We need a snake robot that climbs a vertical ladder, for our research on inspecting plants where a wheeled robot stops at the first ladder. The ladder is fixed steel: 22 mm rungs, 250 mm apart and 600 mm long, between 34 mm rails. The robot should climb one rung in 15 s or less, for five minutes at a time at 25 °C. It has to slide over the rungs in any bend without hooking on them. It must pass a 65 mm hole, lie straight in our 3 m test channel, and weigh no more than 6.5 kg without its cable, so that one person can carry it. The lab is dry, with some dust.

The computer and power stay on the floor, and a cable up to the robot is fine. We have a 24 V, 30 A supply with a latching emergency switch, and the computer talks RS-485. For trials we hang a 3 mm nylon safety line from above. The robot needs a place to tie it, good for a 400 N pull, that doesn't stick out. We'll break things, so one bad joint must come out without stripping the rest of the robot.

We'll build about two a year. It's a premium research tool: function comes before cost, but don't spend on tooling we'd never pay back. Our workshop has a lathe, a small mill, filament and resin printers, hand tools and a soldering bench. Nearby firms do turning, sheet metal, castings, powder printing, mouldings, rubber parts and anodising, and we order circuit boards and standard parts online.

---

**What the ladder asks**

The body has no fixed support: it lies on the rungs and feeds itself over them. At 150 g a link, 36 links weigh 5.4 kg. One rung may carry about twice the weight at one place: 2 × 5.4 × 9.81 = 106 N. I design for 110 N, with 0.3 of that as sideways drag on a shell. The other case is the safety line's 400 N.

**1. A chain of single joints, pitch and yaw in turn**

Grippers would need their own drives and would stand out from the body, where they can hook. A plain chain can hook itself over a rung, and alternating axes let it leave the ladder's plane. Two-axis joints would put two servos at each bend and make long rigid links.

Equal axes lie 140 mm apart at a 70 mm pitch. With ±90° the tightest arc has a radius of 140 / (π/2) = 89 mm, so a loop is 178 mm across and fits the 250 mm rung spacing. With ±60° it would be 267 mm across. I take ±90°.

The gait works in units of six joints. Six units, 36 joints, give 72 + 35 × 70 + 62 = 2,584 mm. A seventh unit would make 3,004 mm, too long for the channel.

**2. One servo for all 36 axes**

I choose a 24 V RS-485 bus servo with a 12-bit absolute encoder, 3.3 N m at stall and 186°/s without load. Pitch and yaw see the same duty as the body feeds along.

- Reach: seven links held level ask 7 × 0.15 kg × 9.81 × 0.245 m = 2.5 N m. Eight ask 3.3 N m, which is stall. Seven links are 490 mm, enough to reach the next rung; the gait must lay the body on it before more links hang free.
- Climbing: I estimate 2.3 N m at peak and 0.6 to 1.0 N m rms in the worst joint. The long-term rating is 0.66 N m, so the servo runs as a short-duty drive.
- Speed: the fastest gait step is 26° in 0.25 s, or 104°/s. On a straight torque-speed line the servo still gives 3.3 × (1 − 104/186) = 1.45 N m there.

**3. A fork that holds both sides of the servo**

An arm on the output alone would leave all tilt to one small bearing. A U-bracket spans the output and a hollow idler. It is 38.4 mm inside over 38 mm of discs; the floating idler takes up the rest, so the fork doesn't clamp the servo. A thrust washer passes a push on the output side into the case.

The bracket is 2 mm 5052-H32 sheet, and a milled 6061-T6 mount turns the next servo by 90°. Two 2 mm dowels on the 16 mm circle carry the drive: 3.3 N m / 16 mm = 206 N each. Two 2.5 mm dowels, 23 mm apart, carry the body's estimated 5 N m twist: 217 N each. There the screws only clamp. The last bracket carries just the tail, and its base has screws alone.

The bearings are the weak link. A 5 N m tilt over about 36 mm puts 139 N on each side, against a rating of 40 N across. A larger servo would cost diameter and mass, but as drawn the bearings are loaded to 3.5 times their rating. That stays open: before release each fork needs bearings of its own that carry the tilt past the servo. Until then servos and idlers are wear parts.

**4. A skin that closes at 0° and clears at 90°**

Plain tubes of 56 mm must both stop 28 mm from the axis to bend by 90°. On a straight body that leaves a 56 mm gap, and a rung drops in. A sleeve would have to stretch by 28 × π/2 = 44 mm on the outside of each bend.

So one link ends in a ball, and the next reaches over it with a comb. Six teeth of 2.3 mm swing into 3 mm slots, with 0.35 mm on each flank. The tips stop 17 mm from the axis, measured along the body; at 90° the servo's flank lies at 14.25 mm, so they pass it. A 22 mm rung sinks about 2.6 mm into the groove that remains, against about 6 mm without the comb.

Shell walls are mostly 2 mm. A web under the sweep of the teeth ties the fins together. Ear covers close the bracket's arms and hand a rung's load to the metal.

**5. Power and data along the joint axes**

Wires outside the skin would hook. They leave each servo through the idler's 7.6 mm bore, on the axis, so bending the joint mostly twists them.

All servos stalled would draw 36 × 0.7 = 25 A. The controller holds their current limits to 12 A together, which lets each pole be three cores of 0.34 mm² at 4 A. Link boards pass this trunk on, each feeding its own servo through a 2 A fuse. A 12 A fuse sits in the tail; a short draws the supply's 30 A, 2.5 times its rating. The tether lies before that fuse. Should the supply's overcurrent trip and the controller fail, a short there would put 10 A through each core meant for 4 A, so a second 12 A fuse sits at the supply's plus terminal, where the 5 m floor lead to the tether begins. Rubber clamps keep pull and twist off the solder joints.

**6. A tail that holds cable and line**

The tether leaves at the centre, held by a two-jaw clamp. The safety line passes round a bar sunk in the tail cap, so nothing stands out. The pull goes through the cap screws and a ribbed bulkhead into the last bracket.

**How each family is made**

- Shells, combs, covers, head and tail: black ABS, filament printed. Two robots need 140 link-shell halves a year, which won't repay a mould. All are solid except the head cap. Link and head shells are printed on their seam so that the layers run along the fins; combs are printed standing on their foot, so that the layers run along the teeth.
- Brackets: laser cut, bent twice, then tapped and reamed in a jig. Milling a U from solid would waste most of the block.
- Mounts: milled in three set-ups from flat bar.
- Tether jaws: laser-cut plate, drilled from the edge.
- Lead clamps: laser-cut NBR sheet.
- Boards: FR4, ordered outside.
- Bought: servos, idlers, plugs, fuses, dowels, inserts and patch-locked screws. Liquid thread lock would crack ABS.

**Order of assembly, and of repair**

1. Give each servo its address and centre it. Drop the finished lead and clamp into its back, then fit the idler and link board.
2. Press the dowels into the mount. Screw on mount and bracket, set the combs on the bracket's tabs, and close one shell half.
3. Slide the bracket over the discs and lead of the link before. Insert the disc dowels and drive the eight arm screws.
4. Plug in the lead, close the second half, and fit the ear covers.
5. The chain starts at a finished head, with its bus terminator and cap on. It ends with the tail shell, then the tail board, the tether's plugs and the tail cap.

A joint parts in reverse. To unplug its lead, one shell half of the link behind comes off too; the other links stay closed. Bracket, disc and mount are reamed together and numbered.

**Check against the brief**

- 65 mm hole: met, 56 mm.
- 3 m channel: met, 2.58 m.
- 6.5 kg: to be weighed. The budget is 5.4 kg, but my estimate with every screw and board is nearer 5.9 kg, and stronger brackets, bearings and shells will add to it. Twice that weight is 116 N on a rung, 5 % over my design load, so shells, combs and covers have to be worked out again at the final weight.
- Ladder fit and sliding without hooking: to be tested, above all where a rung crosses the combs.
- 15 s a rung: to be tested. The gait is set for 12 s; a joint that needs over 1.45 N m at full speed will slow it.
- Five minutes: to be tested. At an estimated 4 K a minute, 25 to 65 °C takes ten. Hanging still may ask 1.3 N m, twice the long-term rating, so a rest on the rungs may not cool every joint; a pose that keeps each one within 0.66 N m is still to be found.
- 24 V, 30 A and RS-485: met, with 12 A as the limit.
- 400 N line: missed in some poses. With a straight tail and an even pull the last bracket sees about 160 MPa, against about 190; the tie point lies 15.9 mm off centre, which can put up to 200 + 400 × 15.9 / 40.4 = 357 N on one arm. That would bend it unless the bulkhead behind its base takes a share, so the straight pull is unproven too and has to be tested. A bent tail that doesn't give could bend a bracket at 60 to 150 N. The pull also far exceeds the servo bearings' rating, so the forks' new bearings must be sized for it too, and every joint is inspected after a catch. Before release, every bracket along the body must be strengthened to hold the uneven pull when straight, and to stay whole when bent until its servo yields and the body straightens. A pull test from straight and bent poses must show that gears and bearings stand it too.
- Flush tie point: met; the 3 mm line has a 4.4 mm channel, and the bar ends flush with the cap's rounded end.
- One joint out without stripping the rest: met. A new servo takes over the old disc, or has its own reamed through the old bracket.
- Dry, dusty lab: to be tested. The slots are open and there are no seals.
- Tooling for two a year: met, with drill jigs but no moulds or dies; cost not worked out.

There are no brakes. Without power the body sags and may slip off, so trials need the line and a mat. Caught by the tail, the robot hangs head down 2.6 m, and on a low ladder the line only breaks the fall. Neither line nor mat protects someone beside the ladder. The body's 2.6 m and 0.4 m for the line's slack and stretch reach 3 m out, so a barrier keeps people 3.5 m from the ladder on every open side. The supply and its emergency switch stand outside it, on the floor lead. How far the body swings also depends on where the line hangs: before the first climb, a weighted rope as long and heavy as the robot is dropped on the line, and the barrier moves out if the rope comes within 0.5 m of it. The full 110 N on an outer fin or a seam edge may chip it, so both must be thickened; a chipped shell is printed again.

The model doesn't have the changes still needed: it shows the brackets, bearings, outer fins and seam edges not yet strengthened. On the floor it ends at the tether's plug, so the supply, the floor lead with its fuse and the barrier aren't drawn.

design.py (build123d, millimetres) builds the pieces and their assembly, and ends with product, the parts list, where each made piece names the folder of its shop programs. Its other words: bodies: what moves as one, the first standing still; joins: how the copies of a body hold; joints: a tree, each at 0 in the pose drawn; loose: taken away before the rest moves; cables: drawn only; order: each copy with the way it comes from, and how far; show: about six seconds of the product at work; stands: false if it is held, hung or bolted down; mounted: what a wall, door or bench holds; prop: only held or worked on; yearly: how many are made in a year; spec: the ratings, loads, sizes and flows of such a product; turn: leaves its place by turning; drives: what moves each axis; tools: tool points with their payload; tolerances: datums, sizes and fits that matter, by piece. Part 1 of 2:

FILE: design.py
"""Ladder-climbing snake robot: 36 bus servos, pitch and yaw in turn, in printed shells that mesh like combs."""

import functools
import math

from build123d import *


# A link's frame has its origin on its own servo's axis: z along that axis, output side up, x toward the tail.
# A fork's frame is the same, turned by the joint's angle; the next link lies one pitch on and a quarter turn round.

# Chain
JOINTS = 36
PITCH = 70
BODY_R = 28
SWING = 90  # to each side of straight; the shells meet a degree later
WALL = 2
GAP = 0.8  # between the shells of two links
SLIP = 0.3  # between a printed face and what it goes over
SNUG = 0.2  # the same, where it leans on it under load

ANGLES = [31, 22, 17, -17, -58, 36, 14, -36, -52, -36, -36, 12, 85, 38, -80, -9, 50, -78,
          -47, 49, 35, -36, -53, 8, -68, 59, -24, -84, 40, 82, 21, -30, -78, 67, 44, -34]
ROOT = 24  # the other links are placed from this one; like them, it is fixed to nothing
ROOT_AT, ROOT_TURN = (-54, 19, 485), (-11, 40.5, 76)

# Climbing: the head hooks the top rung and lays a new loop behind it, the body feeds 490 along its curve, and the tail
# lets go. Half a rung's cycle is given
# Each step: how far the root link has risen and rolled round its loop, and the angles that the servos reach
STEP_SECONDS, ROLL_AT, ROLL_AXIS = 0.25, (0, 30, 595), (1, 0.3, 0)
CLIMB = [
    (0.2, 0, [31, 39, 26, -15, -59, 37, 13, -37, -52, -36, -35, 13, 86, 36, -80, -7, 50, -78, -46, 49, 35, -36, -53, 9, -68, 60, -22, -84, 40, 83, 23, -30, -77, 67, 44, -34]),
    (1.8, -2, [28, 54, 39, -16, -63, 39, 15, -40, -51, -33, -33, 17, 84, 34, -81, -8, 50, -75, -45, 54, 35, -34, -53, 11, -64, 59, -18, -84, 42, 83, 24, -29, -78, 66, 45, -33]),
    (3.8, -6, [23, 61, 49, -20, -70, 41, 19, -46, -48, -28, -28, 20, 84, 33, -82, -11, 51, -73, -45, 56, 36, -31, -53, 17, -56, 58, -8, -83, 45, 85, 23, -29, -75, 65, 50, -34]),
    (7.1, -15, [19, 61, 51, -26, -75, 42, 21, -53, -46, -18, -16, 29, 80, 29, -84, -17, 54, -66, -45, 65, 35, -28, -52, 28, -39, 54, 8, -82, 51, 85, 18, -32, -70, 62, 57, -36]),
    (9.4, -25, [18, 64, 44, -27, -77, 37, 28, -55, -48, -8, -8, 35, 73, 23, -86, -25, 60, -56, -44, 71, 38, -26, -50, 38, -18, 49, 28, -79, 55, 86, 8, -37, -63, 58, 66, -38]),
    (12.7, -34, [20, 70, 30, -28, -76, 33, 39, -54, -48, 6, 0, 42, 64, 17, -86, -31, 69, -39, -43, 79, 42, -26, -49, 46, 2, 41, 45, -77, 53, 84, -4, -47, -54, 53, 73, -40]),
    (19.6, -44, [21, 75, 14, -33, -73, 35, 46, -51, -39, 22, 17, 43, 55, 7, -86, -35, 74, -22, -44, 85, 42, -26, -49, 48, 12, 28, 52, -75, 46, 83, -18, -64, -45, 45, 77, -43]),
    (26.2, -55, [22, 79, 2, -40, -71, 32, 54, -47, -31, 34, 33, 38, 43, -4, -85, -36, 77, -4, -45, 86, 44, -31, -47, 48, 23, 6, 53, -72, 28, 81, -27, -73, -34, 39, 77, -44]),
    (35.3, -65, [20, 82, -8, -48, -65, 31, 62, -41, -25, 46, 44, 29, 32, -15, -83, -35, 78, 10, -47, 82, 47, -37, -45, 48, 28, -13, 43, -67, 8, 77, -34, -79, -24, 34, 73, -43]),
    (43.1, -72, [18, 84, -17, -56, -56, 30, 71, -37, -26, 52, 47, 17, 21, -26, -79, -32, 81, 20, -49, 76, 46, -45, -44, 45, 30, -28, 27, -63, -11, 74, -45, -83, -14, 38, 64, -42]),
    (48.5, -82, [15, 83, -24, -68, -42, 31, 74, -37, -30, 58, 44, 7, 6, -36, -73, -25, 84, 27, -53, 67, 46, -50, -44, 44, 33, -39, 7, -57, -28, 70, -55, -84, 2, 49, 52, -40]),
    (51.7, -92, [10, 81, -27, -78, -26, 30, 75, -35, -39, 58, 44, -5, -4, -41, -65, -16, 86, 35, -60, 54, 45, -55, -46, 47, 36, -38, -10, -43, -44, 69, -60, -84, 19, 61, 42, -38]),
    (49.9, -103, [3, 79, -27, -82, -13, 34, 75, -32, -47, 52, 38, -22, -21, -44, -55, -4, 86, 39, -71, 38, 43, -57, -48, 53, 38, -33, -25, -30, -57, 66, -55, -84, 31, 69, 30, -36]),
    (50.8, -115, [-6, 77, -24, -85, -1, 41, 70, -32, -56, 45, 30, -37, -34, -38, -43, 8, 85, 41, -76, 20, 44, -60, -48, 59, 36, -30, -39, -8, -62, 64, -39, -83, 39, 76, 23, -35]),
    (49.5, -128, [-17, 73, -19, -86, 9, 51, 62, -31, -66, 39, 24, -49, -42, -26, -30, 20, 83, 39, -77, 3, 50, -60, -46, 65, 36, -28, -47, 13, -56, 60, -15, -79, 43, 81, 17, -39]),
    (45.6, -143, [-28, 68, -12, -86, 16, 60, 52, -31, -73, 36, 26, -55, -44, -16, -17, 30, 78, 32, -80, -13, 57, -58, -43, 70, 40, -25, -47, 31, -38, 55, 9, -77, 48, 85, 9, -45]),
    (45.1, -157, [-38, 60, -3, -86, 21, 70, 39, -29, -77, 34, 30, -57, -47, -2, -8, 40, 71, 24, -83, -25, 64, -52, -41, 72, 42, -24, -48, 44, -15, 47, 31, -75, 52, 86, -1, -54]),
    (41.1, -170, [-42, 50, 5, -83, 27, 80, 25, -29, -76, 34, 39, -55, -46, 12, 3, 46, 61, 15, -86, -36, 71, -42, -42, 71, 45, -29, -48, 49, 6, 39, 49, -72, 51, 86, -13, -62]),
    (43.7, -182, [-44, 41, 14, -81, 31, 85, 10, -33, -73, 37, 46, -50, -38, 27, 19, 45, 53, 3, -86, -44, 77, -30, -42, 70, 48, -35, -44, 45, 23, 23, 61, -70, 45, 86, -24, -66]),
    (45, -194, [-41, 31, 24, -78, 30, 86, -1, -41, -69, 35, 55, -44, -31, 39, 33, 36, 42, -11, -85, -50, 80, -15, -45, 69, 50, -41, -40, 42, 38, 5, 65, -65, 32, 85, -34, -68]),
    (43.1, -206, [-31, 23, 31, -73, 22, 86, -10, -51, -62, 31, 65, -40, -27, 46, 42, 22, 33, -25, -79, -52, 84, 5, -48, 67, 51, -48, -38, 39, 49, -12, 59, -58, 13, 83, -41, -66]),
    (44.1, -216, [-14, 11, 37, -66, 13, 86, -22, -61, -52, 30, 73, -39, -28, 48, 48, 9, 28, -32, -71, -48, 86, 24, -51, 63, 53, -53, -38, 34, 51, -25, 40, -53, -6, 79, -46, -63]),
    (39.2, -225, [9, -3, 41, -57, 5, 85, -29, -72, -39, 27, 76, -41, -33, 47, 52, 0, 20, -32, -65, -39, 86, 43, -56, 57, 53, -59, -41, 29, 51, -38, 16, -51, -25, 75, -49, -61]),
    (31.6, -234, [35, -17, 41, -48, -3, 84, -36, -82, -25, 24, 76, -43, -38, 46, 56, -10, 13, -29, -61, -22, 86, 60, -65, 51, 52, -65, -46, 24, 51, -48, -4, -47, -43, 70, -51, -60]),
]

# Ladder: it stands on the floor with four rungs
RUNG_D, RUNG_STEP, RUNG_FIRST, RUNGS = 22, 250, 200, 4
RUNG_Z = [RUNG_FIRST + i * RUNG_STEP for i in range(RUNGS)]
RAIL_D, RAIL_SPAN, RAIL_H, TUBE_WALL = 34, 600, 1150, 2
RUNG_LOAD, RUNG_FRICTION = 110, 0.3

# Screws: thread, tap drill, clearance hole, counterbore
M2, M2_TAP, M2_CLEAR, M2_BORE = 2, 1.6, 2.2, 4.4
M25, M25_TAP, M25_CLEAR, M25_BORE = 2.5, 2.05, 2.7, 5.2
M2_LOOSE, M25_LOOSE = 2.4, 3.1  # in printed pieces that the screws don't locate
M2_INSERT_D, M2_INSERT_L = 3, 3
M25_INSERT_D, M25_INSERT_L = 3.5, 5.7

# Servo, to the sizes of the Dynamixel X430 case
SERVO_L, SERVO_W, SERVO_H, SERVO_NOSE = 46.5, 28.5, 34, 11.25
SERVO_END = SERVO_NOSE - SERVO_L
SIDE_X, SIDE_Z, SIDE_DEPTH = (-8, -32), 6, 3  # M2.5 holes on 12 x 24
CASE_SCREWS, CASE_SEAM, CASE_SEAM_Z, CASE_DEPTH = (40, 22), 0.3, 8.2, 5
DISC_D, DISC_T, DISC_PCD, DISC_LEAD = 20.5, 2.8, 16, 0.6
DISC_SPAN, IDLER_IN, IDLER_OUT = 38, 0.4, 0.3  # over both discs with the idler pushed home; once screwed on, it can float so far each way
DISC_Z = (DISC_SPAN + IDLER_IN) / 2
DISC_SEAT_Z = DISC_Z - DISC_T - IDLER_IN
PILOT_D, PILOT_H, SHAFT_L, THRUST_T = 8, 1.8, 6, 0.37
CAP_D, CAP_TIGHT, CAP_BORE, CAP_FLANGE_D, CAP_FLANGE_T, CAP_Z = 9.6, 0.03, 7.6, 12, 0.6, -18.7
BAY_X, BAY_W, BAY_Z = (-28.5, -12), 25, -8.5  # plug bay in the servo's back
CHANNEL_W, WINDOW_Z = 11, -14.5  # from the bay to the hollow idler; the servo's cable cover is left off, so a finished lead drops in
PLUG, PLUG_TIGHT, PLUG_X, PLUG_Y, PLUG_Z, PIN_PITCH = (12, 3.8, 6.5), 0.04, -21, 9, -10.5, 2.5  # JST EHR-4
DISC_HOLES = [(DISC_PCD / 2 * math.cos(a), DISC_PCD / 2 * math.sin(a)) for a in (math.radians(22.5 + 45 * i) for i in range(8))]
ARM_HOLES = [p for p in DISC_HOLES if abs(p[1]) > abs(p[0])]

# U-bracket and quarter-turn mount
SHEET, BEND_R = 2, 2
ARM_W, BASE_X, FORK_ROUND = 26, 29, 1.5
ARM_Z = DISC_Z + SHEET
ARM_LEAD, ARM_LEAD_ANGLE = 0.8, 20  # bevel inside the tips
FORK_W = PILOT_D + 0.2  # open slot: it slides onto the output's pilot, and over the wires
RELIEF_W, RELIEF_X = 6.4, 4.2  # it runs on a little narrower, so that the wires don't bend over a cut edge
BASE_HOLES = (12, 23)  # across and along the joint's axis
TAB, TAB_Z, TAB_ROUND = 3, 11.5, 0.8  # square tabs that locate the combs
WINDOW_D, SHEET_WINDOW_D, ARM_WINDOW, BASE_WINDOWS = 6, 5, (20.4, 7), (16, 12)  # holes that save weight
SIDE_GRIP = 2.5  # under a 5 mm screw: one diameter engages, and the tip stays 0.5 off the hole's floor
MOUNT_H, MOUNT_FLANGE, MOUNT_TIP, MOUNT_PLAY, MOUNT_LEAD = 18, SIDE_GRIP, -28.5, 0.1, 0.4
WAIST_H, WAIST_R, WAIST_L = 11, 6, 4  # the mount is cut away between its screws
MOUNT_X = BASE_X + SHEET - PITCH
MOUNT_W = SERVO_W + 2 * MOUNT_FLANGE

# Dowels, ISO 2338, each between two screws: one pair takes the servo's torque into the bracket, another the body's twist into the mount
DISC_DOWEL_D, BASE_DOWEL_D, DOWEL_L = 2, 2.5, 6
DOWEL_PLAY, DOWEL_TIGHT, DOWEL_LEAD = 0.03, 0.02, 0.3  # they slide into bracket and disc, and are pressed into the mount
DISC_DOWELS, BASE_DOWEL_Z = [(0, DISC_PCD / 2), (0, -DISC_PCD / 2)], BASE_HOLES[1] / 2
DISC_DOWEL_IN, BASE_DOWEL_IN = 2, 3.5  # the disc's pair stands as high as the screw heads: the ear keeps it in, and pliers draw it

# Combs
SLOT, TOOTH, TEETH = 3, 2.3, 6
COMB_Z = [(i - (TEETH - 1) / 2) * (SLOT + TOOTH) for i in range(TEETH)]
TOOTH_TIP, TOOTH_ROUND, TOOTH_ROOT = 17, 6, 1.1  # the tips clear the servo at full swing
TOOTH_POINT, TOOTH_TAPER = 1.2, 2.5  # a tip finds its slot from 0.9 to either side, and the comb shifts on its tabs
SLOT_END, SLOT_FLOOR, FIN_R = -4, SERVO_W / 2 + SIDE_GRIP, 22
SLOT_LAND = 0.8  # the outer slots' sharp edges are cut back to a land, which clears the teeth's round roots at full swing
BAND_Z, BAND_WALL = 18.5, 1.2  # the smooth band round the servo's nose
POCKET_X, POCKET_ROUND, PAD_X = -10.7, 2.5, (-14, -2.4)  # two fins stop short over the screws, where their slots join in a U
SHORT_FIN_Z = SLOT + TOOTH
WEB_GAP, WEB_SLOPE = 0.9, 45  # a web ties the fins to each other and to the pad, just under the sweep of the teeth
HOLLOW_X, HOLLOW_Y, HOLLOW_W = -12.3, 21.5, 20  # the web is hollow from inside, under a pointed roof
COLLAR_X = BASE_X + SHEET  # where a link's tube begins
HEEL_X = 32.8  # the comb's heel lies in the tube's mouth, under the seam bosses
LEDGE_END = BASE_X - BEND_R  # the tongue of a half leans on the bracket's arm
SWEEP_R = BODY_R + GAP
SLOT_R = SWEEP_R + 0.4  # the slots' round ends clear the corners of the teeth

# Ears and cheeks
EAR_R, EAR_END, EAR_Z, EAR_GAP = 16, 21, 22, 0.5
EAR_SOLE_R, EAR_POCKET_Z = ARM_W / 2 - SLIP, 23.6  # it stands on the arm, to each side of the wires
WAY_W, WAY_Z = 7.6, 25.3  # the wires' way under ear and tongue
EAR_SCREW_X, EAR_SCREW_Y, EAR_SEAT_Z = 15, 8, 24.2
CHEEK_X, CHEEK_WALL, CHEEK_RAMP_Z = -(EAR_R + GAP), 1.6, 23.5
SEAM_X, SEAM_Z, SEAM_BOSS_W, SEAM_BOSS_Z, SEAM_GRIP = -35, 24, 8, 20.5, 2  # screws between the halves
SEAM_LIP = 6  # above it a screw's sink is open to the side, so that its wall ends blunt

# Link board, on the servo's back
LINK_BOARD_X, LINK_BOARD_W, LINK_BOARD_Y, LINK_BOARD_T, LINK_BOARD_ROUND = -27.8, 18.4, (-6.3, 8.4), 1, 1
WING_W, WING_Y = 10, 17.4  # it reaches over one corner hole of the case, and past the servo's side
LINK_SCREW = (SERVO_NOSE - (SERVO_L + CASE_SCREWS[0]) / 2, CASE_SCREWS[1] / 2)
TRUNK_SOCKET_Y = -1.5
CORE_HOLES, CORE_HOLE, HOLE_PITCH = (-24.4, 5.5), 1, 2.5  # three by two
TAP_HOLES, TAP_HOLE = (-30.5, 16), 0.8

# Molex Pico-Lock 2.0, six poles: the socket's mouth is toward -y, and the plug's wires leave it there
LOCK_SOCKET, LOCK_MOUTH, LOCK_FLOOR = (16, 7.6, 2), -4.2, 0.3
LOCK_PLUG, LOCK_BACK, LOCK_PITCH, LOCK_PLAY = (13.6, 8.4, 1.7), -6.7, 2, 0.05
LATCH, LATCH_L, LATCH_Y = 0.4, 7, -3

# Head
HEAD_X, HEAD_DOME = -48, 24
SPIGOT_L, SPIGOT_WALL, HEAD_SCREW_X = 7.5, 4.5, -44
SPIGOT_R = BODY_R - WALL - 0.2
SPIGOT_FLAT, HEAD_SEAT = 23.8, 25.8  # two flats clock the cap, and leave room to sink its screws

# Tail, in the last fork's frame
TAIL_SEAM, TAIL_END, TAIL_ROUND = 44, 62, 17
BULKHEAD_X = (BASE_X + SHEET, 36)
RIB_X, RIB_Z = 38.5, 6  # two ribs on the bulkhead lead the safety line's pull from the cap's posts to the last bracket
TAIL_SCREW_R, TAIL_POST_D, TAIL_SEAT = 22.5, 8.4, 52
TAIL_SCREWS = [(TAIL_SCREW_R * math.cos(a), TAIL_SCREW_R * math.sin(a)) for a in (math.radians(45 + 90 * i) for i in range(4))]
WIRE_WAY_W, WIRE_WAY_Z = 18, 17
BOARD_X, BOARD_R, BOARD_T, BOARD_POST_D = 39, 25, 1.6, 7
BOARD_HOLES, BOARD_RESTS, BOARD_REST_D = [(-12, 0), (20, 6)], [(0, 15.5), (11, -11)], 4
BOARD_SCALLOP_R, BOARD_NOTCH_W, BOARD_NOTCH_Z, BOARD_NOTCH_ROUND = TAIL_POST_D / 2 + 0.6, 16, -17, 2
LOCK_SOCKETS = [(0, -10.3, 0), (0, 4, 180)]  # for the last lead, and for the tether: place and turn
DATA_SOCKETS = [(-18.5, 0, -90), (0, 20.8, 0)]
SOCKET, SOCKET_PLUG_Z = (12.5, 4.4, 6), 8
TETHER_D, BUSH_D, BUSH_L, MOUTH_LEAD = 7, 11, 3.5, 0.8
CLAMP_X, CLAMP_T, CLAMP_SCREW_Y, CLAMP_SEAT = 57, 5, 12, 60.2
CLAMP_GRIP, JAW_T, SADDLE_T, SADDLE_W, SADDLE_SCREW_Y = 5.2, 7, 5.5, 18, 6.3  # shut, the jaws press the sheath a fifth smaller
CLAMP_EAR, CLAMP_ROUND = 2.8, 1
EYE_D, EYE_R, EYE_WALL, EYE_X, EYE_Z = 4.4, 5.5, 2.5, 56.5, TAIL_SCREWS[-1][1]  # sunk eye for the safety line, between two of the cap's screws
LINE_LOAD = 400  # if the whole robot falls clear of the ladder, a nylon line of 1 N/mm with 100 of slack catches it with up to 280
CONNECTOR_D, CONNECTOR_L, CONNECTOR_AT, CONNECTOR_TURN = 29, 56, (-50, -130), -110  # it lies on the floor

# Supply, in volts and amperes
VOLTS, SERVO_AMPS = 24, 0.7
TRUNK_AMPS = 12  # three cores and contacts of 4 A to a pole: the tail's fuse has this rating, and above it the supply latches off
SUPPLY_AMPS = 30  # what the supply drives into a short until then: 2.5 times the fuse's rating

# Wires
# A power core is high-flex robot wire, AWG 22: 0.34 mm2 of 168 strands of 0.05, in ETFE. The pairs are the same wire in AWG 26
CORE_COPPER, PAIR_COPPER, INSULATION = 0.75, 0.5, 0.25
CORE_D, PAIR_D = CORE_COPPER + 2 * INSULATION, PAIR_COPPER + 2 * INSULATION
CORE_PITCH = CORE_D + 0.05  # the thickest that the wire comes
LEAD_Z, LEAD_R = -10.8, 6.4  # a lead's height in the servo's channel, and its two bends through the idler
GRIP_X, GRIP_T, GRIP_TIGHT, GRIP_GIVE = -8.9, 2, 0.2, 0.15  # the lead's clamp, in that channel: its rubber gives, and the hard insulation keeps its wall
GRIP_WINDOW = (3 * CORE_PITCH + PAIR_D + GRIP_TIGHT - 2 * GRIP_GIVE, 2 * CORE_PITCH - 2 * GRIP_GIVE)
# Where the six power cores fan out or close up: their middle, the step from core to core, and the step to the plus row
CORES_IN_BAY = [((-22.3, 3.6, -11.9), (2.7, 0.5, 0.1), (0.1, 0.6, 0.8))]
CORES_TO_PLUG = [((-37.8, -23.5, -2.5), (-0.2, 0.1, -1.7), (0.2, 0.7, -0.2)), ((-29.7, -17.6, -16.5), (-1.7, 0, 0), (-1.6, 0.1, 1))]
CORES_TO_TAIL = [((38.8, 0.4, -22.4), (-0.5, 1.8, -0.5), (-0.1, 2.3, 0.4))]
PAIR_IN_BAY = [(-18.7, 5.4, -15.7), (-16.4, -0.5, -15.3)]
PAIR_TO_PLUG = [(-35.9, -22.9, -0.2), (-26.1, -15.4, -17.7), (-23.5, -11.2, -17)]
PAIR_TO_TAIL = [(36.5, -4.6, -21.6), (42, -7.2, -18.2), (44.2, -8.8, -12.6), (47.5, -11, -9.2), (52.2, -15, -8.2), (52.6, -17.8, -4.2)]
TETHER_PAIR = [(46.4, 1.2, -0.2), (44.5, 4.7, 4.6), (48.3, 7.6, 9.7), (53.8, 6.3, 14.8), (53.1, 3.6, 19.2)]
TAP_LEAD = [(-23.5, 10.1, -18), (-22.1, 14.8, -18.5), (-22.9, 17.2, -12.1), (-28.1, 16.3, -11.2)]
LOOP_R, LOOP_TURN = 4.8, 144  # the tether's service loop: two bends, the second a quarter turn longer
TETHER_HANGS = [(-6, -24, 235), (-14, -27, 150), (-24, -55, 45)]

UP, DOWN = (Align.CENTER, Align.CENTER, Align.MIN), (Align.CENTER, Align.CENTER, Align.MAX)
FAR = 4 * BODY_R  # longer than any piece of the robot, for cuts that go right through
SIDES = (1, -1)
BOTH = (Location(), Rot(X=180))  # a piece or feature, and its twin on the other side of the body line
SUPPLY_PLUG, ONWARD_PLUG = (Pos(PLUG_X, 0, PLUG_Z) * Rot(Z=turn) * Pos(Y=PLUG_Y) for turn in (0, 180))


def across_x(x):
    """A sketch plane square to the body line: its x and y are the frame's y and z."""
    return Plane.YZ.offset(x)


def across_y(y):
    """A sketch plane facing +y: its x and y are the frame's z and x."""
    return Plane.ZX.offset(y)


def capsule(start, radius):
    """Half section of a tube that runs from start to the joint's axis and ends there in a ball."""
    with BuildSketch() as section:
        with BuildLine():
            Polyline((radius, 0), (start, 0), (start, radius), (0, radius))
            RadiusArc((0, radius), (radius, 0), radius)
        make_face()
    return section.sketch


def make_comb():
    """A row of teeth, in the fork's frame: it stands on the bracket's edge, and rides over the band of the link before."""
    with BuildSketch(across_y(0)) as swept:  # what the other link's tube sweeps, less the teeth
        Circle(SWEEP_R)
        with Locations(*[(z, TOOTH_TIP) for z in COMB_Z]):
            flank = [(TOOTH_POINT / 2, 0), (TOOTH / 2, TOOTH_TAPER), (TOOTH / 2, FAR)]
            Polygon(*flank, *[(-z, x) for z, x in reversed(flank)], align=None, mode=Mode.SUBTRACT)
        fillet([v for v in swept.vertices() if v.Y > TOOTH_TIP + 2 * TOOTH_TAPER], TOOTH_ROOT)
    with BuildPart() as comb:
        with BuildSketch() as section:
            with Locations((TOOTH_TIP, 0)):
                Rectangle(COLLAR_X - SNUG - TOOTH_TIP, BODY_R, align=Align.MIN)
            fillet(section.vertices().group_by(Axis.Y)[-1].sort_by(Axis.X)[0], TOOTH_ROUND)
            Circle(SWEEP_R, mode=Mode.SUBTRACT)
        revolve(axis=Axis.X)
        split(bisect_by=across_y(ARM_W / 2))
        extrude(swept.sketch, amount=BODY_R + 1, mode=Mode.SUBTRACT)
        with Locations(*[side * Pos(EAR_END + EAR_GAP, 0, COMB_Z[-1] + TOOTH) for side in BOTH]):  # room for the ear covers
            Box(FAR, FAR, BODY_R, align=(Align.MAX, Align.CENTER, Align.MIN), mode=Mode.SUBTRACT)
        with BuildSketch(across_x(BASE_X)):  # heel
            Circle(BODY_R - WALL - SNUG)
            with Locations((ARM_W / 2, 0)):
                Rectangle(SEAM_BOSS_Z - SNUG - ARM_W / 2, FAR, align=(Align.MIN, Align.CENTER), mode=Mode.INTERSECT)
        extrude(amount=HEEL_X - BASE_X)
        with BuildSketch(across_y(ARM_W / 2)):  # pockets for the bracket's tabs
            with Locations(*[(s * TAB_Z, BASE_X + SHEET / 2) for s in SIDES]):
                Rectangle(TAB + 2 * SNUG, SHEET + SLIP)
        extrude(amount=TAB + SLIP, mode=Mode.SUBTRACT)
    return comb.part


@functools.cache
def slotted_half(start):
    """Half of a link's tube from start to the joint, with its slots, web, band, cheeks and screw seats."""
    ramp = BODY_R + 1 - CHEEK_RAMP_Z
    with BuildPart() as fins:
        with BuildSketch(across_y(0)):
            Circle(SLOT_R + WALL)
            with Locations((0, PAD_X[1])):
                Rectangle(2 * COMB_Z[-1], FAR, align=(Align.CENTER, Align.MAX), mode=Mode.INTERSECT)
        extrude(amount=BODY_R)
        Cylinder(FIN_R, FAR, rotation=(0, 90, 0), mode=Mode.SUBTRACT)
    with BuildPart() as web:
        with BuildSketch(across_y(0)):
            Rectangle(2 * (BAND_Z - SNUG), SLOT_R + WALL, align=(Align.CENTER, Align.MIN))
            with Locations(*[(z, math.sqrt(SWEEP_R**2 - (abs(z) + TOOTH / 2) ** 2) - WEB_GAP) for z in COMB_Z]):  # a round floor for each slot
                RectangleRounded(SLOT, FAR, TOOTH_ROOT, align=(Align.CENTER, Align.MIN), mode=Mode.SUBTRACT)
        revolve(axis=Axis.Z, revolution_arc=180)
        with BuildSketch(), Locations((0, SERVO_W / 2)):
            run = BODY_R / math.tan(math.radians(WEB_SLOPE))
            Polygon((PAD_X[0], 0), (POCKET_X, 0), (POCKET_X, BODY_R), (PAD_X[0] - run, BODY_R), align=None)
        extrude(amount=BODY_R, both=True, mode=Mode.INTERSECT)
        Cylinder(BODY_R - SLIP, FAR, rotation=(0, 90, 0), mode=Mode.INTERSECT)
    with BuildSketch(across_y(SLOT_FLOOR)) as slots:
        with Locations(*[(s * COMB_Z[-1], SLOT_END) for s in SIDES]):
            RectangleRounded(SLOT, FAR, TOOTH_ROOT, align=(Align.CENTER, Align.MAX))
        with Locations(*[(s * SHORT_FIN_Z, SLOT_END) for s in SIDES]):
            RectangleRounded(2 * SLOT + TOOTH, FAR, POCKET_ROUND, align=(Align.CENTER, Align.MAX))
        with Locations(*[(s * SHORT_FIN_Z, POCKET_X) for s in SIDES]):
            Rectangle(TOOTH, FAR, align=(Align.CENTER, Align.MAX), mode=Mode.SUBTRACT)
        Circle(SLOT_R, mode=Mode.INTERSECT)
        fillet([v for v in slots.vertices() if v.Y < PAD_X[0]], TOOTH_ROOT)
    with BuildPart() as room:
        revolve(capsule(start - 1, BODY_R - WALL), Axis.X)
        with Locations(*[(CHEEK_X - CHEEK_WALL, 0, s * (BAND_Z - BAND_WALL + BODY_R / 2)) for s in SIDES]):
            Box(FAR, FAR, BODY_R, align=(Align.MIN, Align.CENTER, Align.CENTER), mode=Mode.SUBTRACT)
        with Locations(*[side * Pos(Z=CHEEK_RAMP_Z - 1 - WALL) for side in BOTH]):  # under the cheeks' slopes
            Cone(-CHEEK_X, -CHEEK_X + ramp + 1, ramp + 1, align=UP, mode=Mode.SUBTRACT)
        add(fins.part, mode=Mode.SUBTRACT)
        with Locations((PAD_X[0], SERVO_W / 2, 0)):  # pad that bears on the servo's side
            Box(PAD_X[1] - PAD_X[0], BODY_R, FAR, align=(Align.MIN, Align.MIN, Align.CENTER), mode=Mode.SUBTRACT)
        for side, length in ((1, M2_INSERT_L + 3), (-1, BODY_R)):  # bosses for insert and seam screw; they stand clear over the link board
            with BuildSketch(across_y(-1)):
                with Locations((side * (SEAM_BOSS_Z + BODY_R / 2), SEAM_X)):
                    Rectangle(BODY_R, SEAM_BOSS_W)
            extrude(amount=length + 1, mode=Mode.SUBTRACT)
    with BuildPart() as half:
        revolve(capsule(start, BODY_R), Axis.X)
        add(room.part, mode=Mode.SUBTRACT)
        split(bisect_by=Plane.ZX)
        with Locations(*[(CHEEK_X, 0, s * (BAND_Z + BODY_R / 2)) for s in SIDES]):  # where arms and ears swing
            Box(FAR, FAR, BODY_R, align=(Align.MIN, Align.CENTER, Align.CENTER), mode=Mode.SUBTRACT)
        with Locations(*[side * Pos(Z=CHEEK_RAMP_Z - 1) for side in BOTH]):  # the cheeks slope to the ears
            Cone(-CHEEK_X - 1, -CHEEK_X + ramp, ramp + 1, align=UP, mode=Mode.SUBTRACT)
        Cylinder(DISC_D / 2 + 0.5, FAR, mode=Mode.SUBTRACT)
        extrude(slots.sketch, amount=BODY_R, mode=Mode.SUBTRACT)
        add(web.part)
        for edge in (z + SLOT / 2 for z in COMB_Z[-2:]):  # lands
            with BuildSketch(across_y(math.sqrt(BODY_R**2 - (edge + SLOT_LAND) ** 2))):
                with Locations(*[(s * edge, POCKET_X) for s in SIDES]):
                    Rectangle(SLOT, FAR, align=(Align.CENTER, Align.MAX))
                Circle(SWEEP_R, mode=Mode.INTERSECT)
            extrude(amount=BODY_R, mode=Mode.SUBTRACT)
        with BuildSketch(), Locations((HOLLOW_X, HOLLOW_Y)):
            drop = HOLLOW_Y - SERVO_W / 2
            Polygon((0, 0), (-drop / math.tan(math.radians(WEB_SLOPE)), -drop), (0, -drop), align=None)
        extrude(amount=HOLLOW_W / 2, both=True, mode=Mode.SUBTRACT)
        with Locations(*[across_y(SLOT_FLOOR) * Pos(s * SIDE_Z, SIDE_X[0]) for s in SIDES]):
            Cylinder(M25_CLEAR / 2, 2 * SIDE_GRIP + 1, mode=Mode.SUBTRACT)
        with Locations(across_y(0) * Pos(SEAM_Z, SEAM_X)):
            Cylinder(M2_INSERT_D / 2, M2_INSERT_L + 1, align=UP, mode=Mode.SUBTRACT)
        with Locations(across_y(BODY_R) * Pos(-SEAM_Z, SEAM_X)):
            CounterBoreHole(M2_LOOSE / 2, M2_BORE / 2, BODY_R - SEAM_GRIP, BODY_R)
        with BuildSketch(across_y(SEAM_LIP)):
            SlotCenterPoint((-BODY_R, SEAM_X), (-SEAM_Z, SEAM_X), M2_BORE)
        extrude(amount=BODY_R, mode=Mode.SUBTRACT)
    return half.part


def make_link_shell():
    """One of the two like halves of a link."""
    front = EAR_END + EAR_GAP - PITCH
    with BuildSketch(across_x(front)) as beside:  # where the two combs stand
        Rectangle(FAR, FAR)
        Rectangle(FAR, 2 * EAR_SOLE_R, mode=Mode.SUBTRACT)
    with BuildPart() as shell:
        add(slotted_half(front))
        extrude(beside.sketch, amount=COLLAR_X - PITCH - front, mode=Mode.SUBTRACT)
        with BuildSketch(across_x(front)):  # the tongue that is left stands over the bracket's arm, on a leg to each side of the wires
            Circle(BODY_R - WALL / 2)
            with Locations((ARM_Z + SNUG, 0)):
                Rectangle(FAR, 2 * EAR_SOLE_R, align=(Align.MIN, Align.CENTER), mode=Mode.INTERSECT)
            Rectangle(2 * WAY_Z, WAY_W, mode=Mode.SUBTRACT)
        extrude(amount=LEDGE_END - PITCH - front)
    return shell.part


def make_head_shell():
    """One of the two like halves of the first link: no teeth, and a seat for the head cap."""
    with BuildPart() as shell:
        add(slotted_half(HEAD_X))
        with BuildSketch(across_x(HEAD_X)):  # flat for the spigot
            Circle(BODY_R - WALL / 2)
            with Locations((SPIGOT_FLAT + SNUG, 0)):
                Rectangle(BODY_R, FAR, align=(Align.MIN, Align.CENTER), mode=Mode.INTERSECT)
        extrude(amount=SPIGOT_L)
        with Locations(across_y(BODY_R) * Pos(0, HEAD_SCREW_X)):
            CounterBoreHole(M2_LOOSE / 2, M2_BORE / 2, BODY_R - HEAD_SEAT, BODY_R - SPIGOT_FLAT)
    return shell.part


def make_head_cap():
    with BuildSketch() as bore:
        Circle(SPIGOT_R - SPIGOT_WALL)
        Rectangle(2 * (SPIGOT_FLAT - SPIGOT_WALL), FAR, mode=Mode.INTERSECT)
    with BuildPart() as cap:
        with BuildSketch():
            with Locations((HEAD_X, 0)):
                Ellipse(HEAD_DOME, BODY_R)
                Ellipse(HEAD_DOME - WALL, SPIGOT_FLAT - SPIGOT_WALL + 1, mode=Mode.SUBTRACT)
                Rectangle(FAR, FAR, align=(Align.MAX, Align.MIN), mode=Mode.INTERSECT)
        revolve(axis=Axis.X)
        with BuildSketch(across_x(HEAD_X)):  # spigot
            Circle(SPIGOT_R)
            Rectangle(2 * SPIGOT_FLAT, FAR, mode=Mode.INTERSECT)
            add(bore.sketch, mode=Mode.SUBTRACT)
        extrude(amount=SPIGOT_L)
        chamfer(cap.faces().sort_by(Axis.X)[-1].outer_wire().edges(), 0.5)
        with Locations(*[side * Location(across_y(SPIGOT_FLAT)) * Pos(0, HEAD_SCREW_X) for side in BOTH]):
            Hole(M2_INSERT_D / 2, SPIGOT_WALL + 1)
    return cap.part


def ear(end):
    """Covers a bracket's arm up to end, guides the wires from the joint's axis into the next link, and hands a rung's load to the arm."""
    with BuildPart() as cover:
        revolve(capsule(-end, BODY_R), Axis.X)
        mirror(about=Plane.YZ, mode=Mode.REPLACE)
        with BuildSketch(Plane.XY.offset(EAR_Z)):
            SlotCenterPoint((end, 0), (0, 0), 2 * EAR_R)
            Rectangle(2 * EAR_END, FAR, mode=Mode.INTERSECT)
            Rectangle(FAR, 2 * EAR_SOLE_R, align=(Align.MIN, Align.CENTER))
        extrude(amount=BODY_R, mode=Mode.INTERSECT)
        with BuildSketch(Plane.XY.offset(ARM_Z)):  # sole
            SlotCenterPoint((end, 0), (0, 0), 2 * EAR_SOLE_R)
            Rectangle(2 * end, FAR, mode=Mode.INTERSECT)
        extrude(amount=EAR_Z - ARM_Z)
        with BuildSketch(Plane.XY.offset(ARM_Z)):
            SlotCenterPoint((end, 0), (0, 0), WAY_W)
        extrude(amount=WAY_Z - ARM_Z, mode=Mode.SUBTRACT)
        with BuildSketch(Plane.XY.offset(ARM_Z)):  # room for the heads of the arm screws
            RectangleRounded(2 * ARM_HOLES[0][0] + M2_BORE + SLIP, 2 * ARM_HOLES[0][1] + M2_BORE + SLIP, M2_BORE / 2)
        extrude(amount=EAR_POCKET_Z - ARM_Z, mode=Mode.SUBTRACT)
        with Locations(*[(EAR_SCREW_X, s * EAR_SCREW_Y, BODY_R) for s in SIDES]):
            CounterBoreHole(M2_LOOSE / 2, M2_BORE / 2, BODY_R - EAR_SEAT_Z, BODY_R)
    return cover.part


def make_ear_cover():
    return ear(EAR_END)


def make_tail_ear():
    """It covers the whole arm: the tail's shell is in one piece, and plugs would not pass under a tongue."""
    return ear(COLLAR_X - SLIP)


def make_u_bracket():
    """Spans output and idler. Its arms take the X430 discs, M2 on a 16 mm circle, and go over their 38 mm with 0.4 to spare."""
    with BuildPart() as bracket:
        with BuildSketch(Plane.XZ):
            for grow, mode in ((SHEET, Mode.ADD), (0, Mode.SUBTRACT)):
                RectangleRounded(2 * (BASE_X + grow), 2 * (DISC_Z + grow), BEND_R + grow, mode=mode)
        extrude(amount=ARM_W / 2, both=True)
        with BuildSketch() as plan:
            SlotCenterPoint((BASE_X, 0), (0, 0), ARM_W)
            SlotCenterPoint((-ARM_W, 0), (0, 0), FORK_W, mode=Mode.SUBTRACT)
            fillet(plan.vertices().group_by(Axis.X)[0], FORK_ROUND)
            SlotCenterPoint((0, 0), (RELIEF_X, 0), RELIEF_W, mode=Mode.SUBTRACT)
            with Locations(*ARM_HOLES):
                Circle(M2_CLEAR / 2, mode=Mode.SUBTRACT)
            with Locations(*[(EAR_SCREW_X, s * EAR_SCREW_Y) for s in SIDES]):  # tapped M2
                Circle(M2 / 2, mode=Mode.SUBTRACT)
            with Locations(*[(ARM_WINDOW[0], s * ARM_WINDOW[1]) for s in SIDES]):
                Circle(SHEET_WINDOW_D / 2, mode=Mode.SUBTRACT)
        extrude(amount=BODY_R, both=True, mode=Mode.INTERSECT)
        with BuildSketch(across_x(BASE_X)):  # tabs
            with Locations(*[(0, s * TAB_Z) for s in SIDES]):
                RectangleRounded(ARM_W + 2 * TAB, TAB, TAB_ROUND)
        extrude(amount=SHEET)
        with BuildSketch(across_x(BASE_X)):
            Circle(FORK_W / 2)
            with GridLocations(*BASE_HOLES, 2, 2):
                Circle(M25_CLEAR / 2)
            with GridLocations(*BASE_WINDOWS, 2, 2):
                Circle(SHEET_WINDOW_D / 2)
        extrude(amount=SHEET, mode=Mode.SUBTRACT)
        with Locations(*[(*p, ARM_Z) for p in DISC_DOWELS]):  # reamed, in the driven arm only
            CounterSinkHole((DISC_DOWEL_D + DOWEL_PLAY) / 2, DISC_DOWEL_D / 2 + DOWEL_LEAD, SHEET, 90)
        with Locations(*[across_x(BASE_X + SHEET) * Pos(0, s * BASE_DOWEL_Z) for s in SIDES]):  # reamed
            CounterSinkHole((BASE_DOWEL_D + DOWEL_PLAY) / 2, BASE_DOWEL_D / 2 + DOWEL_LEAD, SHEET, 90)
        with BuildSketch(Plane.XZ):  # lead-in
            run = ARM_LEAD / math.tan(math.radians(ARM_LEAD_ANGLE))
            with Locations((-ARM_W / 2, 0)):
                Polygon((0, -DISC_Z - ARM_LEAD), (run, -DISC_Z), (run, DISC_Z), (0, DISC_Z + ARM_LEAD), align=None)
        extrude(amount=ARM_W, both=True, mode=Mode.SUBTRACT)
    return bracket.part


def make_quarter_turn_mount():
    """Grips the servo's far end by its side holes, and carries the bracket of the joint before."""
    with BuildPart() as mount:
        with BuildSketch() as section:
            with Locations((MOUNT_X, 0)):
                Rectangle(MOUNT_TIP - MOUNT_X, MOUNT_W, align=(Align.MIN, Align.CENTER))
            with Locations((SERVO_END, 0)):
                Rectangle(FAR, SERVO_W + MOUNT_PLAY, align=(Align.MIN, Align.CENTER), mode=Mode.SUBTRACT)
            chamfer(section.vertices().group_by(Axis.X)[-1].sort_by(Axis.Y)[1:3], MOUNT_LEAD)
        extrude(amount=MOUNT_H / 2, both=True)
        with BuildSketch(across_x(MOUNT_X)):
            with GridLocations(0, WAIST_H + 2 * WAIST_R, 1, 2):
                SlotCenterToCenter(WAIST_L, 2 * WAIST_R)
        extrude(amount=SERVO_END - MOUNT_X, mode=Mode.SUBTRACT)
        with BuildSketch(across_x(MOUNT_X)):  # pilot for the bracket
            Circle(PILOT_D / 2)
        extrude(amount=-PILOT_H)
        chamfer(mount.edges().group_by(Axis.X)[0], MOUNT_LEAD)
        with BuildSketch(across_x(MOUNT_X)):  # tapped M2.5
            with GridLocations(*BASE_HOLES[::-1], 2, 2):
                Circle(M25 / 2)
        extrude(amount=SERVO_END - MOUNT_X, mode=Mode.SUBTRACT)
        with Locations(*[across_y(0) * Pos(s * SIDE_Z, SIDE_X[1]) for s in SIDES]):
            Cylinder(M25_CLEAR / 2, FAR, mode=Mode.SUBTRACT)
        with Locations(across_x(SERVO_END)):
            Hole(WINDOW_D / 2, BODY_R)
        with Locations(*[across_x(MOUNT_X) * Pos(X=s * BASE_DOWEL_Z) * Rot(X=180) for s in SIDES]):  # reamed
            CounterSinkHole((BASE_DOWEL_D - DOWEL_TIGHT) / 2, BASE_DOWEL_D / 2 + DOWEL_LEAD, SERVO_END - MOUNT_X, 90)
    return mount.part


def make_tail_shell():
    """The last link: a bulkhead that carries bracket, board and cap."""
    with BuildPart() as shell:
        with BuildSketch(across_x(COLLAR_X)):
            Circle(BODY_R)
            Circle(BODY_R - WALL, mode=Mode.SUBTRACT)
            with Locations(*TAIL_SCREWS):
                Circle(TAIL_POST_D / 2)
        extrude(amount=TAIL_SEAM - COLLAR_X)
        with BuildSketch(across_x(BULKHEAD_X[0])):
            Circle(BODY_R - WALL / 2)
        extrude(amount=BULKHEAD_X[1] - BULKHEAD_X[0])
        with BuildSketch(across_x(BULKHEAD_X[1])):  # ribs; the pins of the board's sockets lie beside them
            Circle(BODY_R - WALL / 2)
            Rectangle(FAR, 2 * WIRE_WAY_Z, mode=Mode.INTERSECT)
            Rectangle(FAR, 2 * RIB_Z, mode=Mode.SUBTRACT)
        extrude(amount=RIB_X - BULKHEAD_X[1])
        with BuildSketch(across_x(BULKHEAD_X[0])):  # way for the lead and its plugs
            Circle(BODY_R - WALL)
            with Locations((0, -WIRE_WAY_Z)):
                Rectangle(WIRE_WAY_W, BODY_R, align=(Align.CENTER, Align.MAX), mode=Mode.INTERSECT)
        extrude(amount=BULKHEAD_X[1] - BULKHEAD_X[0], mode=Mode.SUBTRACT)
        with BuildSketch(across_x(BULKHEAD_X[0])):  # pockets for the combs' heels
            Circle(BODY_R - WALL)
            Rectangle(2 * SEAM_BOSS_Z, FAR, mode=Mode.INTERSECT)
            Rectangle(2 * EAR_SOLE_R, FAR, mode=Mode.SUBTRACT)
        extrude(amount=HEEL_X + SLIP - BULKHEAD_X[0], mode=Mode.SUBTRACT)
        with Locations(across_x(BULKHEAD_X[0])), GridLocations(*BASE_HOLES, 2, 2):  # inserts for the bracket
            Cylinder(M25_INSERT_D / 2, RIB_X - BULKHEAD_X[0], align=UP, mode=Mode.SUBTRACT)
        with BuildSketch(across_x(BOARD_X)):  # posts for the board
            with Locations(*BOARD_HOLES):
                Circle(BOARD_POST_D / 2)
            with Locations(*BOARD_RESTS):
                Circle(BOARD_REST_D / 2)
        extrude(amount=BULKHEAD_X[1] - BOARD_X)
        with Locations(*[across_x(BOARD_X) * Pos(*p) for p in BOARD_HOLES]):
            Hole(M2_INSERT_D / 2, M2_INSERT_L + 1.5)
        with Locations(*[across_x(TAIL_SEAM) * Pos(*p) for p in TAIL_SCREWS]):
            Hole(M25_INSERT_D / 2, M25_INSERT_L + 1)
    return shell.part


def make_tail_cap():
    """Closes the tail, and holds tether and safety line. The line, 3 thick, is pushed round the bar of the eye and tied; nothing stands out to catch a rung."""
    with BuildPart() as eye:
        with BuildLine(Plane.XY.offset(EYE_Z)):
            Line((TAIL_END, EYE_R), (EYE_X, EYE_R))
            CenterArc((EYE_X, 0), EYE_R, 90, 180)
            Line((EYE_X, -EYE_R), (TAIL_END, -EYE_R))
        with BuildSketch(across_x(TAIL_END)), Locations((EYE_R, EYE_Z)):
            Circle(EYE_D / 2)
        sweep()
    with BuildPart() as room:
        with BuildSketch() as section:
            with Locations((TAIL_SEAM, 0)):
                Rectangle(TAIL_END - WALL - TAIL_SEAM, BODY_R - WALL, align=Align.MIN)
            fillet(section.vertices().group_by(Axis.Y)[-1].sort_by(Axis.X)[-1], TAIL_ROUND - WALL)
        revolve(axis=Axis.X)
        with BuildSketch(across_x(TAIL_SEAM)):  # posts, run out into the wall
            for y, z in TAIL_SCREWS:
                SlotCenterPoint((2 * y, 2 * z), (y, z), TAIL_POST_D)
        extrude(amount=FAR, mode=Mode.SUBTRACT)
        with BuildSketch(across_x(CLAMP_X)):  # rib for the tether's bush and clamp
            Rectangle(FAR, BUSH_D + 2 * WALL)
        extrude(amount=FAR, mode=Mode.SUBTRACT)
        with BuildSketch(across_x(EYE_X - EYE_R - EYE_D / 2 - EYE_WALL)), Locations((0, EYE_Z + EYE_D / 2 + EYE_WALL)):  # block round the eye, from post to post
            Rectangle(FAR, FAR, align=(Align.CENTER, Align.MAX))
        extrude(amount=FAR, mode=Mode.SUBTRACT)
    with BuildPart() as cap:
        with BuildSketch() as section:
            with Locations((TAIL_SEAM, 0)):
                Rectangle(TAIL_END - TAIL_SEAM, BODY_R, align=Align.MIN)
            fillet(section.vertices().group_by(Axis.Y)[-1].sort_by(Axis.X)[-1], TAIL_ROUND)
        revolve(axis=Axis.X)
        add(eye.part, mode=Mode.SUBTRACT)
        fillet(cap.edges(Select.LAST).filter_by_position(Axis.X, TAIL_END - WALL, TAIL_END, (False, True)), MOUTH_LEAD)
        add(room.part, mode=Mode.SUBTRACT)
        with Locations(across_x(TAIL_END)):
            CounterSinkHole(TETHER_D / 2 + SLIP, TETHER_D / 2 + SLIP + MOUTH_LEAD, TAIL_END - CLAMP_X, 90)
            with Locations(*TAIL_SCREWS):
                CounterBoreHole(M25_LOOSE / 2, M25_BORE / 2, TAIL_END - TAIL_SEAT, TAIL_END - TAIL_SEAM)
            with Locations(*[(s * CLAMP_SCREW_Y, 0) for s in SIDES]):
                CounterBoreHole(M25_CLEAR / 2, M25_BORE / 2, TAIL_END - CLAMP_SEAT, TAIL_END - CLAMP_X)
        with Locations(across_x(CLAMP_X)):
            Cylinder(BUSH_D / 2, BUSH_L, align=UP, mode=Mode.SUBTRACT)
    return cap.part


def make_tether_clamp():
    """The fixed jaw of the tether's clamp; its two ears are screwed to the tail cap."""
    with BuildPart() as clamp:
        with BuildSketch():
            with Locations((0, CLAMP_EAR)):
                RectangleRounded(2 * (CLAMP_SCREW_Y + CLAMP_EAR), JAW_T + CLAMP_EAR, CLAMP_ROUND, align=(Align.CENTER, Align.MAX))
            Rectangle(SADDLE_W + 2 * SLIP, FAR, align=(Align.CENTER, Align.MIN), mode=Mode.SUBTRACT)
            SlotOverall(TETHER_D, CLAMP_GRIP, mode=Mode.SUBTRACT)
            with Locations(*[(s * CLAMP_SCREW_Y, 0) for s in SIDES]):  # tapped M2.5
                Circle(M25 / 2, mode=Mode.SUBTRACT)
        extrude(amount=CLAMP_T)
        with Locations(*[across_y(0) * Pos(CLAMP_T / 2, s * SADDLE_SCREW_Y) for s in SIDES]):  # tapped M2.5
            Hole(M25 / 2, JAW_T)
    return clamp.part


def make_tether_saddle():
    """The loose jaw: two screws draw it shut on the tether's sheath."""
    with BuildPart() as saddle:
        with BuildSketch() as plan:
            Rectangle(SADDLE_W, SADDLE_T, align=(Align.CENTER, Align.MIN))
            fillet(plan.vertices().group_by(Axis.Y)[-1], SLIP)
            SlotOverall(TETHER_D, CLAMP_GRIP, mode=Mode.SUBTRACT)
        extrude(amount=CLAMP_T)
        with Locations(*[across_y(SADDLE_T) * Pos(CLAMP_T / 2, s * SADDLE_SCREW_Y) for s in SIDES]):
            Hole(M25_CLEAR / 2, SADDLE_T)
    return saddle.part


def make_tail_board():
    with BuildPart() as board:
        with BuildSketch():
            Circle(BOARD_R)
            with Locations(*TAIL_SCREWS):
                Circle(BOARD_SCALLOP_R, mode=Mode.SUBTRACT)
            with Locations((0, BOARD_NOTCH_Z)):  # for the last lead
                RectangleRounded(BOARD_NOTCH_W, BOARD_R, BOARD_NOTCH_ROUND, align=(Align.CENTER, Align.MAX), mode=Mode.SUBTRACT)
            with Locations(*BOARD_HOLES):
                Circle(M2_CLEAR / 2, mode=Mode.SUBTRACT)
        extrude(amount=BOARD_T)
    return board.part

def make_link_board():
    """Passes the 24 V trunk on to the link before, and feeds its own servo through a fuse. It lies face down, so its y is the link's -y."""
    left = LINK_BOARD_X - LINK_BOARD_W / 2
    with BuildPart() as board:
        with BuildSketch() as plan:
            with Locations((left, -LINK_BOARD_Y[0])):
                Rectangle(LINK_BOARD_W, LINK_BOARD_Y[1] - LINK_BOARD_Y[0], align=(Align.MIN, Align.MAX))
                Rectangle(WING_W, WING_Y - LINK_BOARD_Y[0], align=(Align.MIN, Align.MAX))
            fillet(plan.vertices(), LINK_BOARD_ROUND)
            with Locations((LINK_SCREW[0], -LINK_SCREW[1])):
                Circle(M25_CLEAR / 2, mode=Mode.SUBTRACT)
            for (x, y), rows, columns, d in ((CORE_HOLES, 2, 3, CORE_HOLE), (TAP_HOLES, 1, 2, TAP_HOLE)):
                with Locations((x, -y)), GridLocations(HOLE_PITCH, HOLE_PITCH, columns, rows):
                    Circle(d / 2, mode=Mode.SUBTRACT)
        extrude(amount=LINK_BOARD_T)
    return board.part


def make_lead_clamp():
    """Soft and slit: it opens to go over the lead, and the servo's channel squeezes it shut. Pull and twist stop here, short of the solder joints"""
    with BuildPart() as clamp:
        with BuildSketch():
            with Locations((0, BAY_Z)):
                RectangleRounded(CHANNEL_W + GRIP_TIGHT, DISC_SEAT_Z + BAY_Z, CORE_D / 2, align=(Align.CENTER, Align.MAX))
            with Locations((0, LEAD_Z)):
                RectangleRounded(*GRIP_WINDOW, CORE_D / 2, mode=Mode.SUBTRACT)
                Rectangle(GRIP_TIGHT, FAR, align=(Align.CENTER, Align.MIN), mode=Mode.SUBTRACT)
        extrude(amount=GRIP_T)
    return clamp.part


# Bought parts
def make_servo_case():
    with BuildPart() as case:
        with Locations((SERVO_NOSE - SERVO_L / 2, 0)):
            Box(SERVO_L, SERVO_W, SERVO_H)
        chamfer(case.edges().filter_by(Axis.Z), 1.2)
        chamfer(case.edges().group_by(Axis.Z)[0] + case.edges().group_by(Axis.Z)[-1], 0.6)
        for side in SIDES:  # seams between gear cover, middle and back
            with BuildSketch(Plane.XY.offset(side * CASE_SEAM_Z)), Locations((SERVO_NOSE - SERVO_L / 2, 0)):
                Rectangle(FAR, FAR)
                RectangleRounded(SERVO_L - 2 * CASE_SEAM, SERVO_W - 2 * CASE_SEAM, 3, mode=Mode.SUBTRACT)
            extrude(amount=CASE_SEAM, mode=Mode.SUBTRACT)
        with Locations(*[side * Pos(Z=SERVO_H / 2) for side in BOTH]):
            Hole(DISC_D / 2 + 0.25, SERVO_H / 2 - DISC_SEAT_Z)
            with Locations((SERVO_NOSE - SERVO_L / 2, 0)), GridLocations(*CASE_SCREWS, 2, 2):  # M2.5
                Hole(M25 / 2, CASE_DEPTH)
        with Locations((0, 0, DISC_SEAT_Z)):
            Hole(PILOT_D / 2 + 0.03, SHAFT_L)
        with Locations((0, 0, BAY_Z)):
            Cylinder(CAP_D / 2, SERVO_H, align=DOWN, mode=Mode.SUBTRACT)
            with Locations((BAY_X[0], 0)):
                Box(BAY_X[1] - BAY_X[0], BAY_W, SERVO_H, align=(Align.MIN, Align.CENTER, Align.MAX), mode=Mode.SUBTRACT)
                Box(-BAY_X[0] - CAP_D / 4, CHANNEL_W, SERVO_H, align=(Align.MIN, Align.CENTER, Align.MAX), mode=Mode.SUBTRACT)
        with Locations(SUPPLY_PLUG, ONWARD_PLUG):  # two sockets in parallel
            add(plug_body(PLUG_TIGHT), mode=Mode.SUBTRACT)
        with Locations(*[side * Location(across_y(SERVO_W / 2)) * Pos(s * SIDE_Z, x) for side in BOTH for x in SIDE_X for s in SIDES]):
            Hole(M25 / 2, SIDE_DEPTH)
    return case.part


def make_servo_output():
    """The disc is sold without dowel holes: it is taken off its spline and screwed to its bracket, and they are drilled and reamed through the arm."""
    with BuildPart() as output:
        with Locations((0, 0, DISC_Z)):
            Cylinder(DISC_D / 2, DISC_T, align=DOWN)
            chamfer(output.edges().group_by(Axis.Z)[-1], DISC_LEAD)
            Cylinder(PILOT_D / 2, PILOT_H, align=UP)
            with Locations(*DISC_HOLES):
                Hole(M2 / 2, DISC_T)
            with Locations(*DISC_DOWELS):  # a dowel stands on the step
                CounterBoreHole(M2_TAP / 2, (DISC_DOWEL_D + DOWEL_PLAY) / 2, DISC_DOWEL_IN, DISC_T)
            Cylinder(PILOT_D / 2, DISC_Z - DISC_SEAT_Z + SHAFT_L - 0.1, align=DOWN)
        with BuildSketch(Plane.XY.offset(DISC_Z + PILOT_H)):  # socket of the centre screw
            RegularPolygon(1, 6, major_radius=False)
        extrude(amount=-PILOT_H, mode=Mode.SUBTRACT)
    return output.part


def make_idler_disc():
    with BuildPart() as disc:
        with Locations((0, 0, -DISC_Z)):
            Cylinder(DISC_D / 2, DISC_T, align=UP)
            chamfer(disc.edges().group_by(Axis.Z)[0], DISC_LEAD)
            Cylinder(CAP_D / 2 + 0.06, DISC_T, align=UP, mode=Mode.SUBTRACT)
            Cylinder(CAP_FLANGE_D / 2 + 0.15, DISC_Z + CAP_Z + CAP_FLANGE_T + IDLER_OUT, align=UP, mode=Mode.SUBTRACT)
            with Locations(*DISC_HOLES):
                Cylinder(M2 / 2, DISC_T, align=UP, mode=Mode.SUBTRACT)
    return disc.part


def make_thrust_washer():
    """Under the output disc: a push on the ear goes into the case, past the servo's bearing."""
    with BuildPart() as washer:
        Cylinder(DISC_D / 2, THRUST_T, align=UP)
        Hole(PILOT_D / 2 + 1)
    return washer.part


def make_idler_cap():
    """The idler's plain bearing: a hollow pin with a rounded mouth, and an open window toward the plug bay."""
    with BuildPart() as cap:
        with Locations((0, 0, CAP_Z)):
            Cylinder(CAP_FLANGE_D / 2, CAP_FLANGE_T, align=UP)
            Cylinder((CAP_D + CAP_TIGHT) / 2, BAY_Z - CAP_Z, align=UP)
        Cylinder(CAP_BORE / 2, FAR, mode=Mode.SUBTRACT)
        fillet(cap.edges().group_by(Axis.Z)[0].sort_by(SortBy.RADIUS)[0], CAP_FLANGE_T)
        with Locations((0, 0, WINDOW_Z)):
            Box(CAP_D, CAP_BORE - 1, SERVO_H, align=(Align.MAX, Align.CENTER, Align.MIN), mode=Mode.SUBTRACT)
    return cap.part


@functools.cache
def plug_body(tight=0):
    """JST EHR-4 housing with its keying rib; the wires leave at z = 0. A socket is a little tighter, and grips it."""
    with BuildPart() as plug:
        Box(PLUG[0] - tight, PLUG[1] - tight, PLUG[2], align=UP)
        with Locations((0, PLUG[1] / 2)):
            Box(PLUG[0] / 2, 1, PLUG[2], align=UP)
    return plug.part


def make_bus_plug():
    with BuildPart() as plug:
        add(plug_body())
    return plug.part


def make_bus_socket():
    """JST B4B-EH-A header."""
    with BuildPart() as socket:
        Box(*SOCKET, align=UP)
        with Locations(Pos(Z=SOCKET_PLUG_Z) * Rot(X=180)):
            add(plug_body(PLUG_TIGHT), mode=Mode.SUBTRACT)
    return socket.part


def make_bus_terminator():
    """A bus plug with a 120 ohm resistor across its data pins."""
    with BuildPart() as plug:
        add(plug_body())
        with Locations((PLUG[0] / 5, 0, -1)):
            Cylinder(1.2, 6.3, rotation=(0, 90, 0))
    return plug.part


def make_trunk_plug():
    """Molex Pico-Lock 205341-0206, as it lies in its socket: a latch on each side springs into a window."""
    side = LOCK_PLUG[0] / 2
    with BuildPart() as plug:
        with BuildSketch(Plane.XY.offset(LOCK_FLOOR)):
            with Locations((0, LOCK_BACK)):
                Rectangle(*LOCK_PLUG[:2], align=(Align.CENTER, Align.MIN))
            Polygon((side, LATCH_Y), (side + LATCH, LATCH_Y), (side, LATCH_Y + 3 * LATCH), align=None)
            with Locations((side - 1.5 * LATCH, LOCK_BACK)):
                Rectangle(1.5 * LATCH, LATCH_L, align=(Align.MAX, Align.MIN), mode=Mode.SUBTRACT)
            split(bisect_by=Plane.YZ)
            mirror(about=Plane.YZ)
        extrude(amount=LOCK_PLUG[2] - LOCK_FLOOR)
    return plug.part


def make_trunk_socket():
    """Molex Pico-Lock 205338-0006."""
    with BuildPart() as socket:
        with Locations((0, LOCK_MOUTH)):
            Box(*LOCK_SOCKET, align=(Align.CENTER, Align.MIN, Align.MIN))
        with BuildSketch(Plane.XY.offset(LOCK_FLOOR)):
            with Locations((0, LOCK_BACK)):
                Rectangle(LOCK_PLUG[0] + 2 * LOCK_PLAY, LOCK_PLUG[1], align=(Align.CENTER, Align.MIN))
            with Locations((0, LATCH_Y - LOCK_PLAY)):
                Rectangle(FAR, 4 * LATCH, align=(Align.CENTER, Align.MIN))
        extrude(amount=LOCK_PLUG[2] - LOCK_FLOOR + LOCK_PLAY, mode=Mode.SUBTRACT)
    return socket.part


def make_tether_bush():
    with BuildPart() as bush:
        Cylinder(BUSH_D / 2, BUSH_L, align=UP)
        Hole(TETHER_D / 2)
    return bush.part


def make_ladder_rung():
    with BuildPart() as rung:
        with BuildSketch(across_x(0)):
            Circle(RUNG_D / 2)
            Circle(RUNG_D / 2 - TUBE_WALL, mode=Mode.SUBTRACT)
        extrude(amount=RAIL_SPAN / 2, both=True)
    return rung.part


def make_ladder_rail():
    with BuildPart() as rail:
        Cylinder(RAIL_D / 2, RAIL_H, align=UP)
        Cylinder(RAIL_D / 2 - TUBE_WALL, RAIL_H - TUBE_WALL, align=UP, mode=Mode.SUBTRACT)
        with Locations(*[across_x(0) * Pos(0, z) for z in RUNG_Z]):
            Cylinder(RUNG_D / 2, RAIL_D, align=UP, mode=Mode.SUBTRACT)
    return rail.part


def make_cap_screw(d, length):
    """ISO 4762"""
    head, key = {M2: (3.8, 1.5), M25: (4.5, 2)}[d]
    with BuildPart() as screw:
        Cylinder(head / 2, d, align=UP)
        Cylinder(d / 2, length, align=DOWN)
        with BuildSketch(Plane.XY.offset(d)):
            RegularPolygon(key / 2, 6, major_radius=False)
        extrude(amount=-0.55 * d, mode=Mode.SUBTRACT)
    return screw.part


def make_button_screw(length):
    """ISO 7380, M2.5"""
    with BuildPart() as screw:
        with BuildSketch(Plane.XZ):
            Polygon((0, -length), (M25 / 2, -length), (M25 / 2, 0), (2.35, 0), (2.35, 0.4), (1.1, 1.4), (0, 1.4), align=None)
        revolve()
        with BuildSketch(Plane.XY.offset(1.4)):
            RegularPolygon(0.75, 6, major_radius=False)
        extrude(amount=-1, mode=Mode.SUBTRACT)
    return screw.part


def make_dowel(d):
    """ISO 2338"""
    with BuildPart() as dowel:
        Cylinder(d / 2, DOWEL_L, align=UP)
        chamfer(dowel.edges().filter_by(GeomType.CIRCLE), d / 10)
    return dowel.part


def make_insert(d, outer, length):
    with BuildPart() as insert:
        Cylinder(outer / 2, length, align=DOWN)
        Hole(d / 2)
    return insert.part
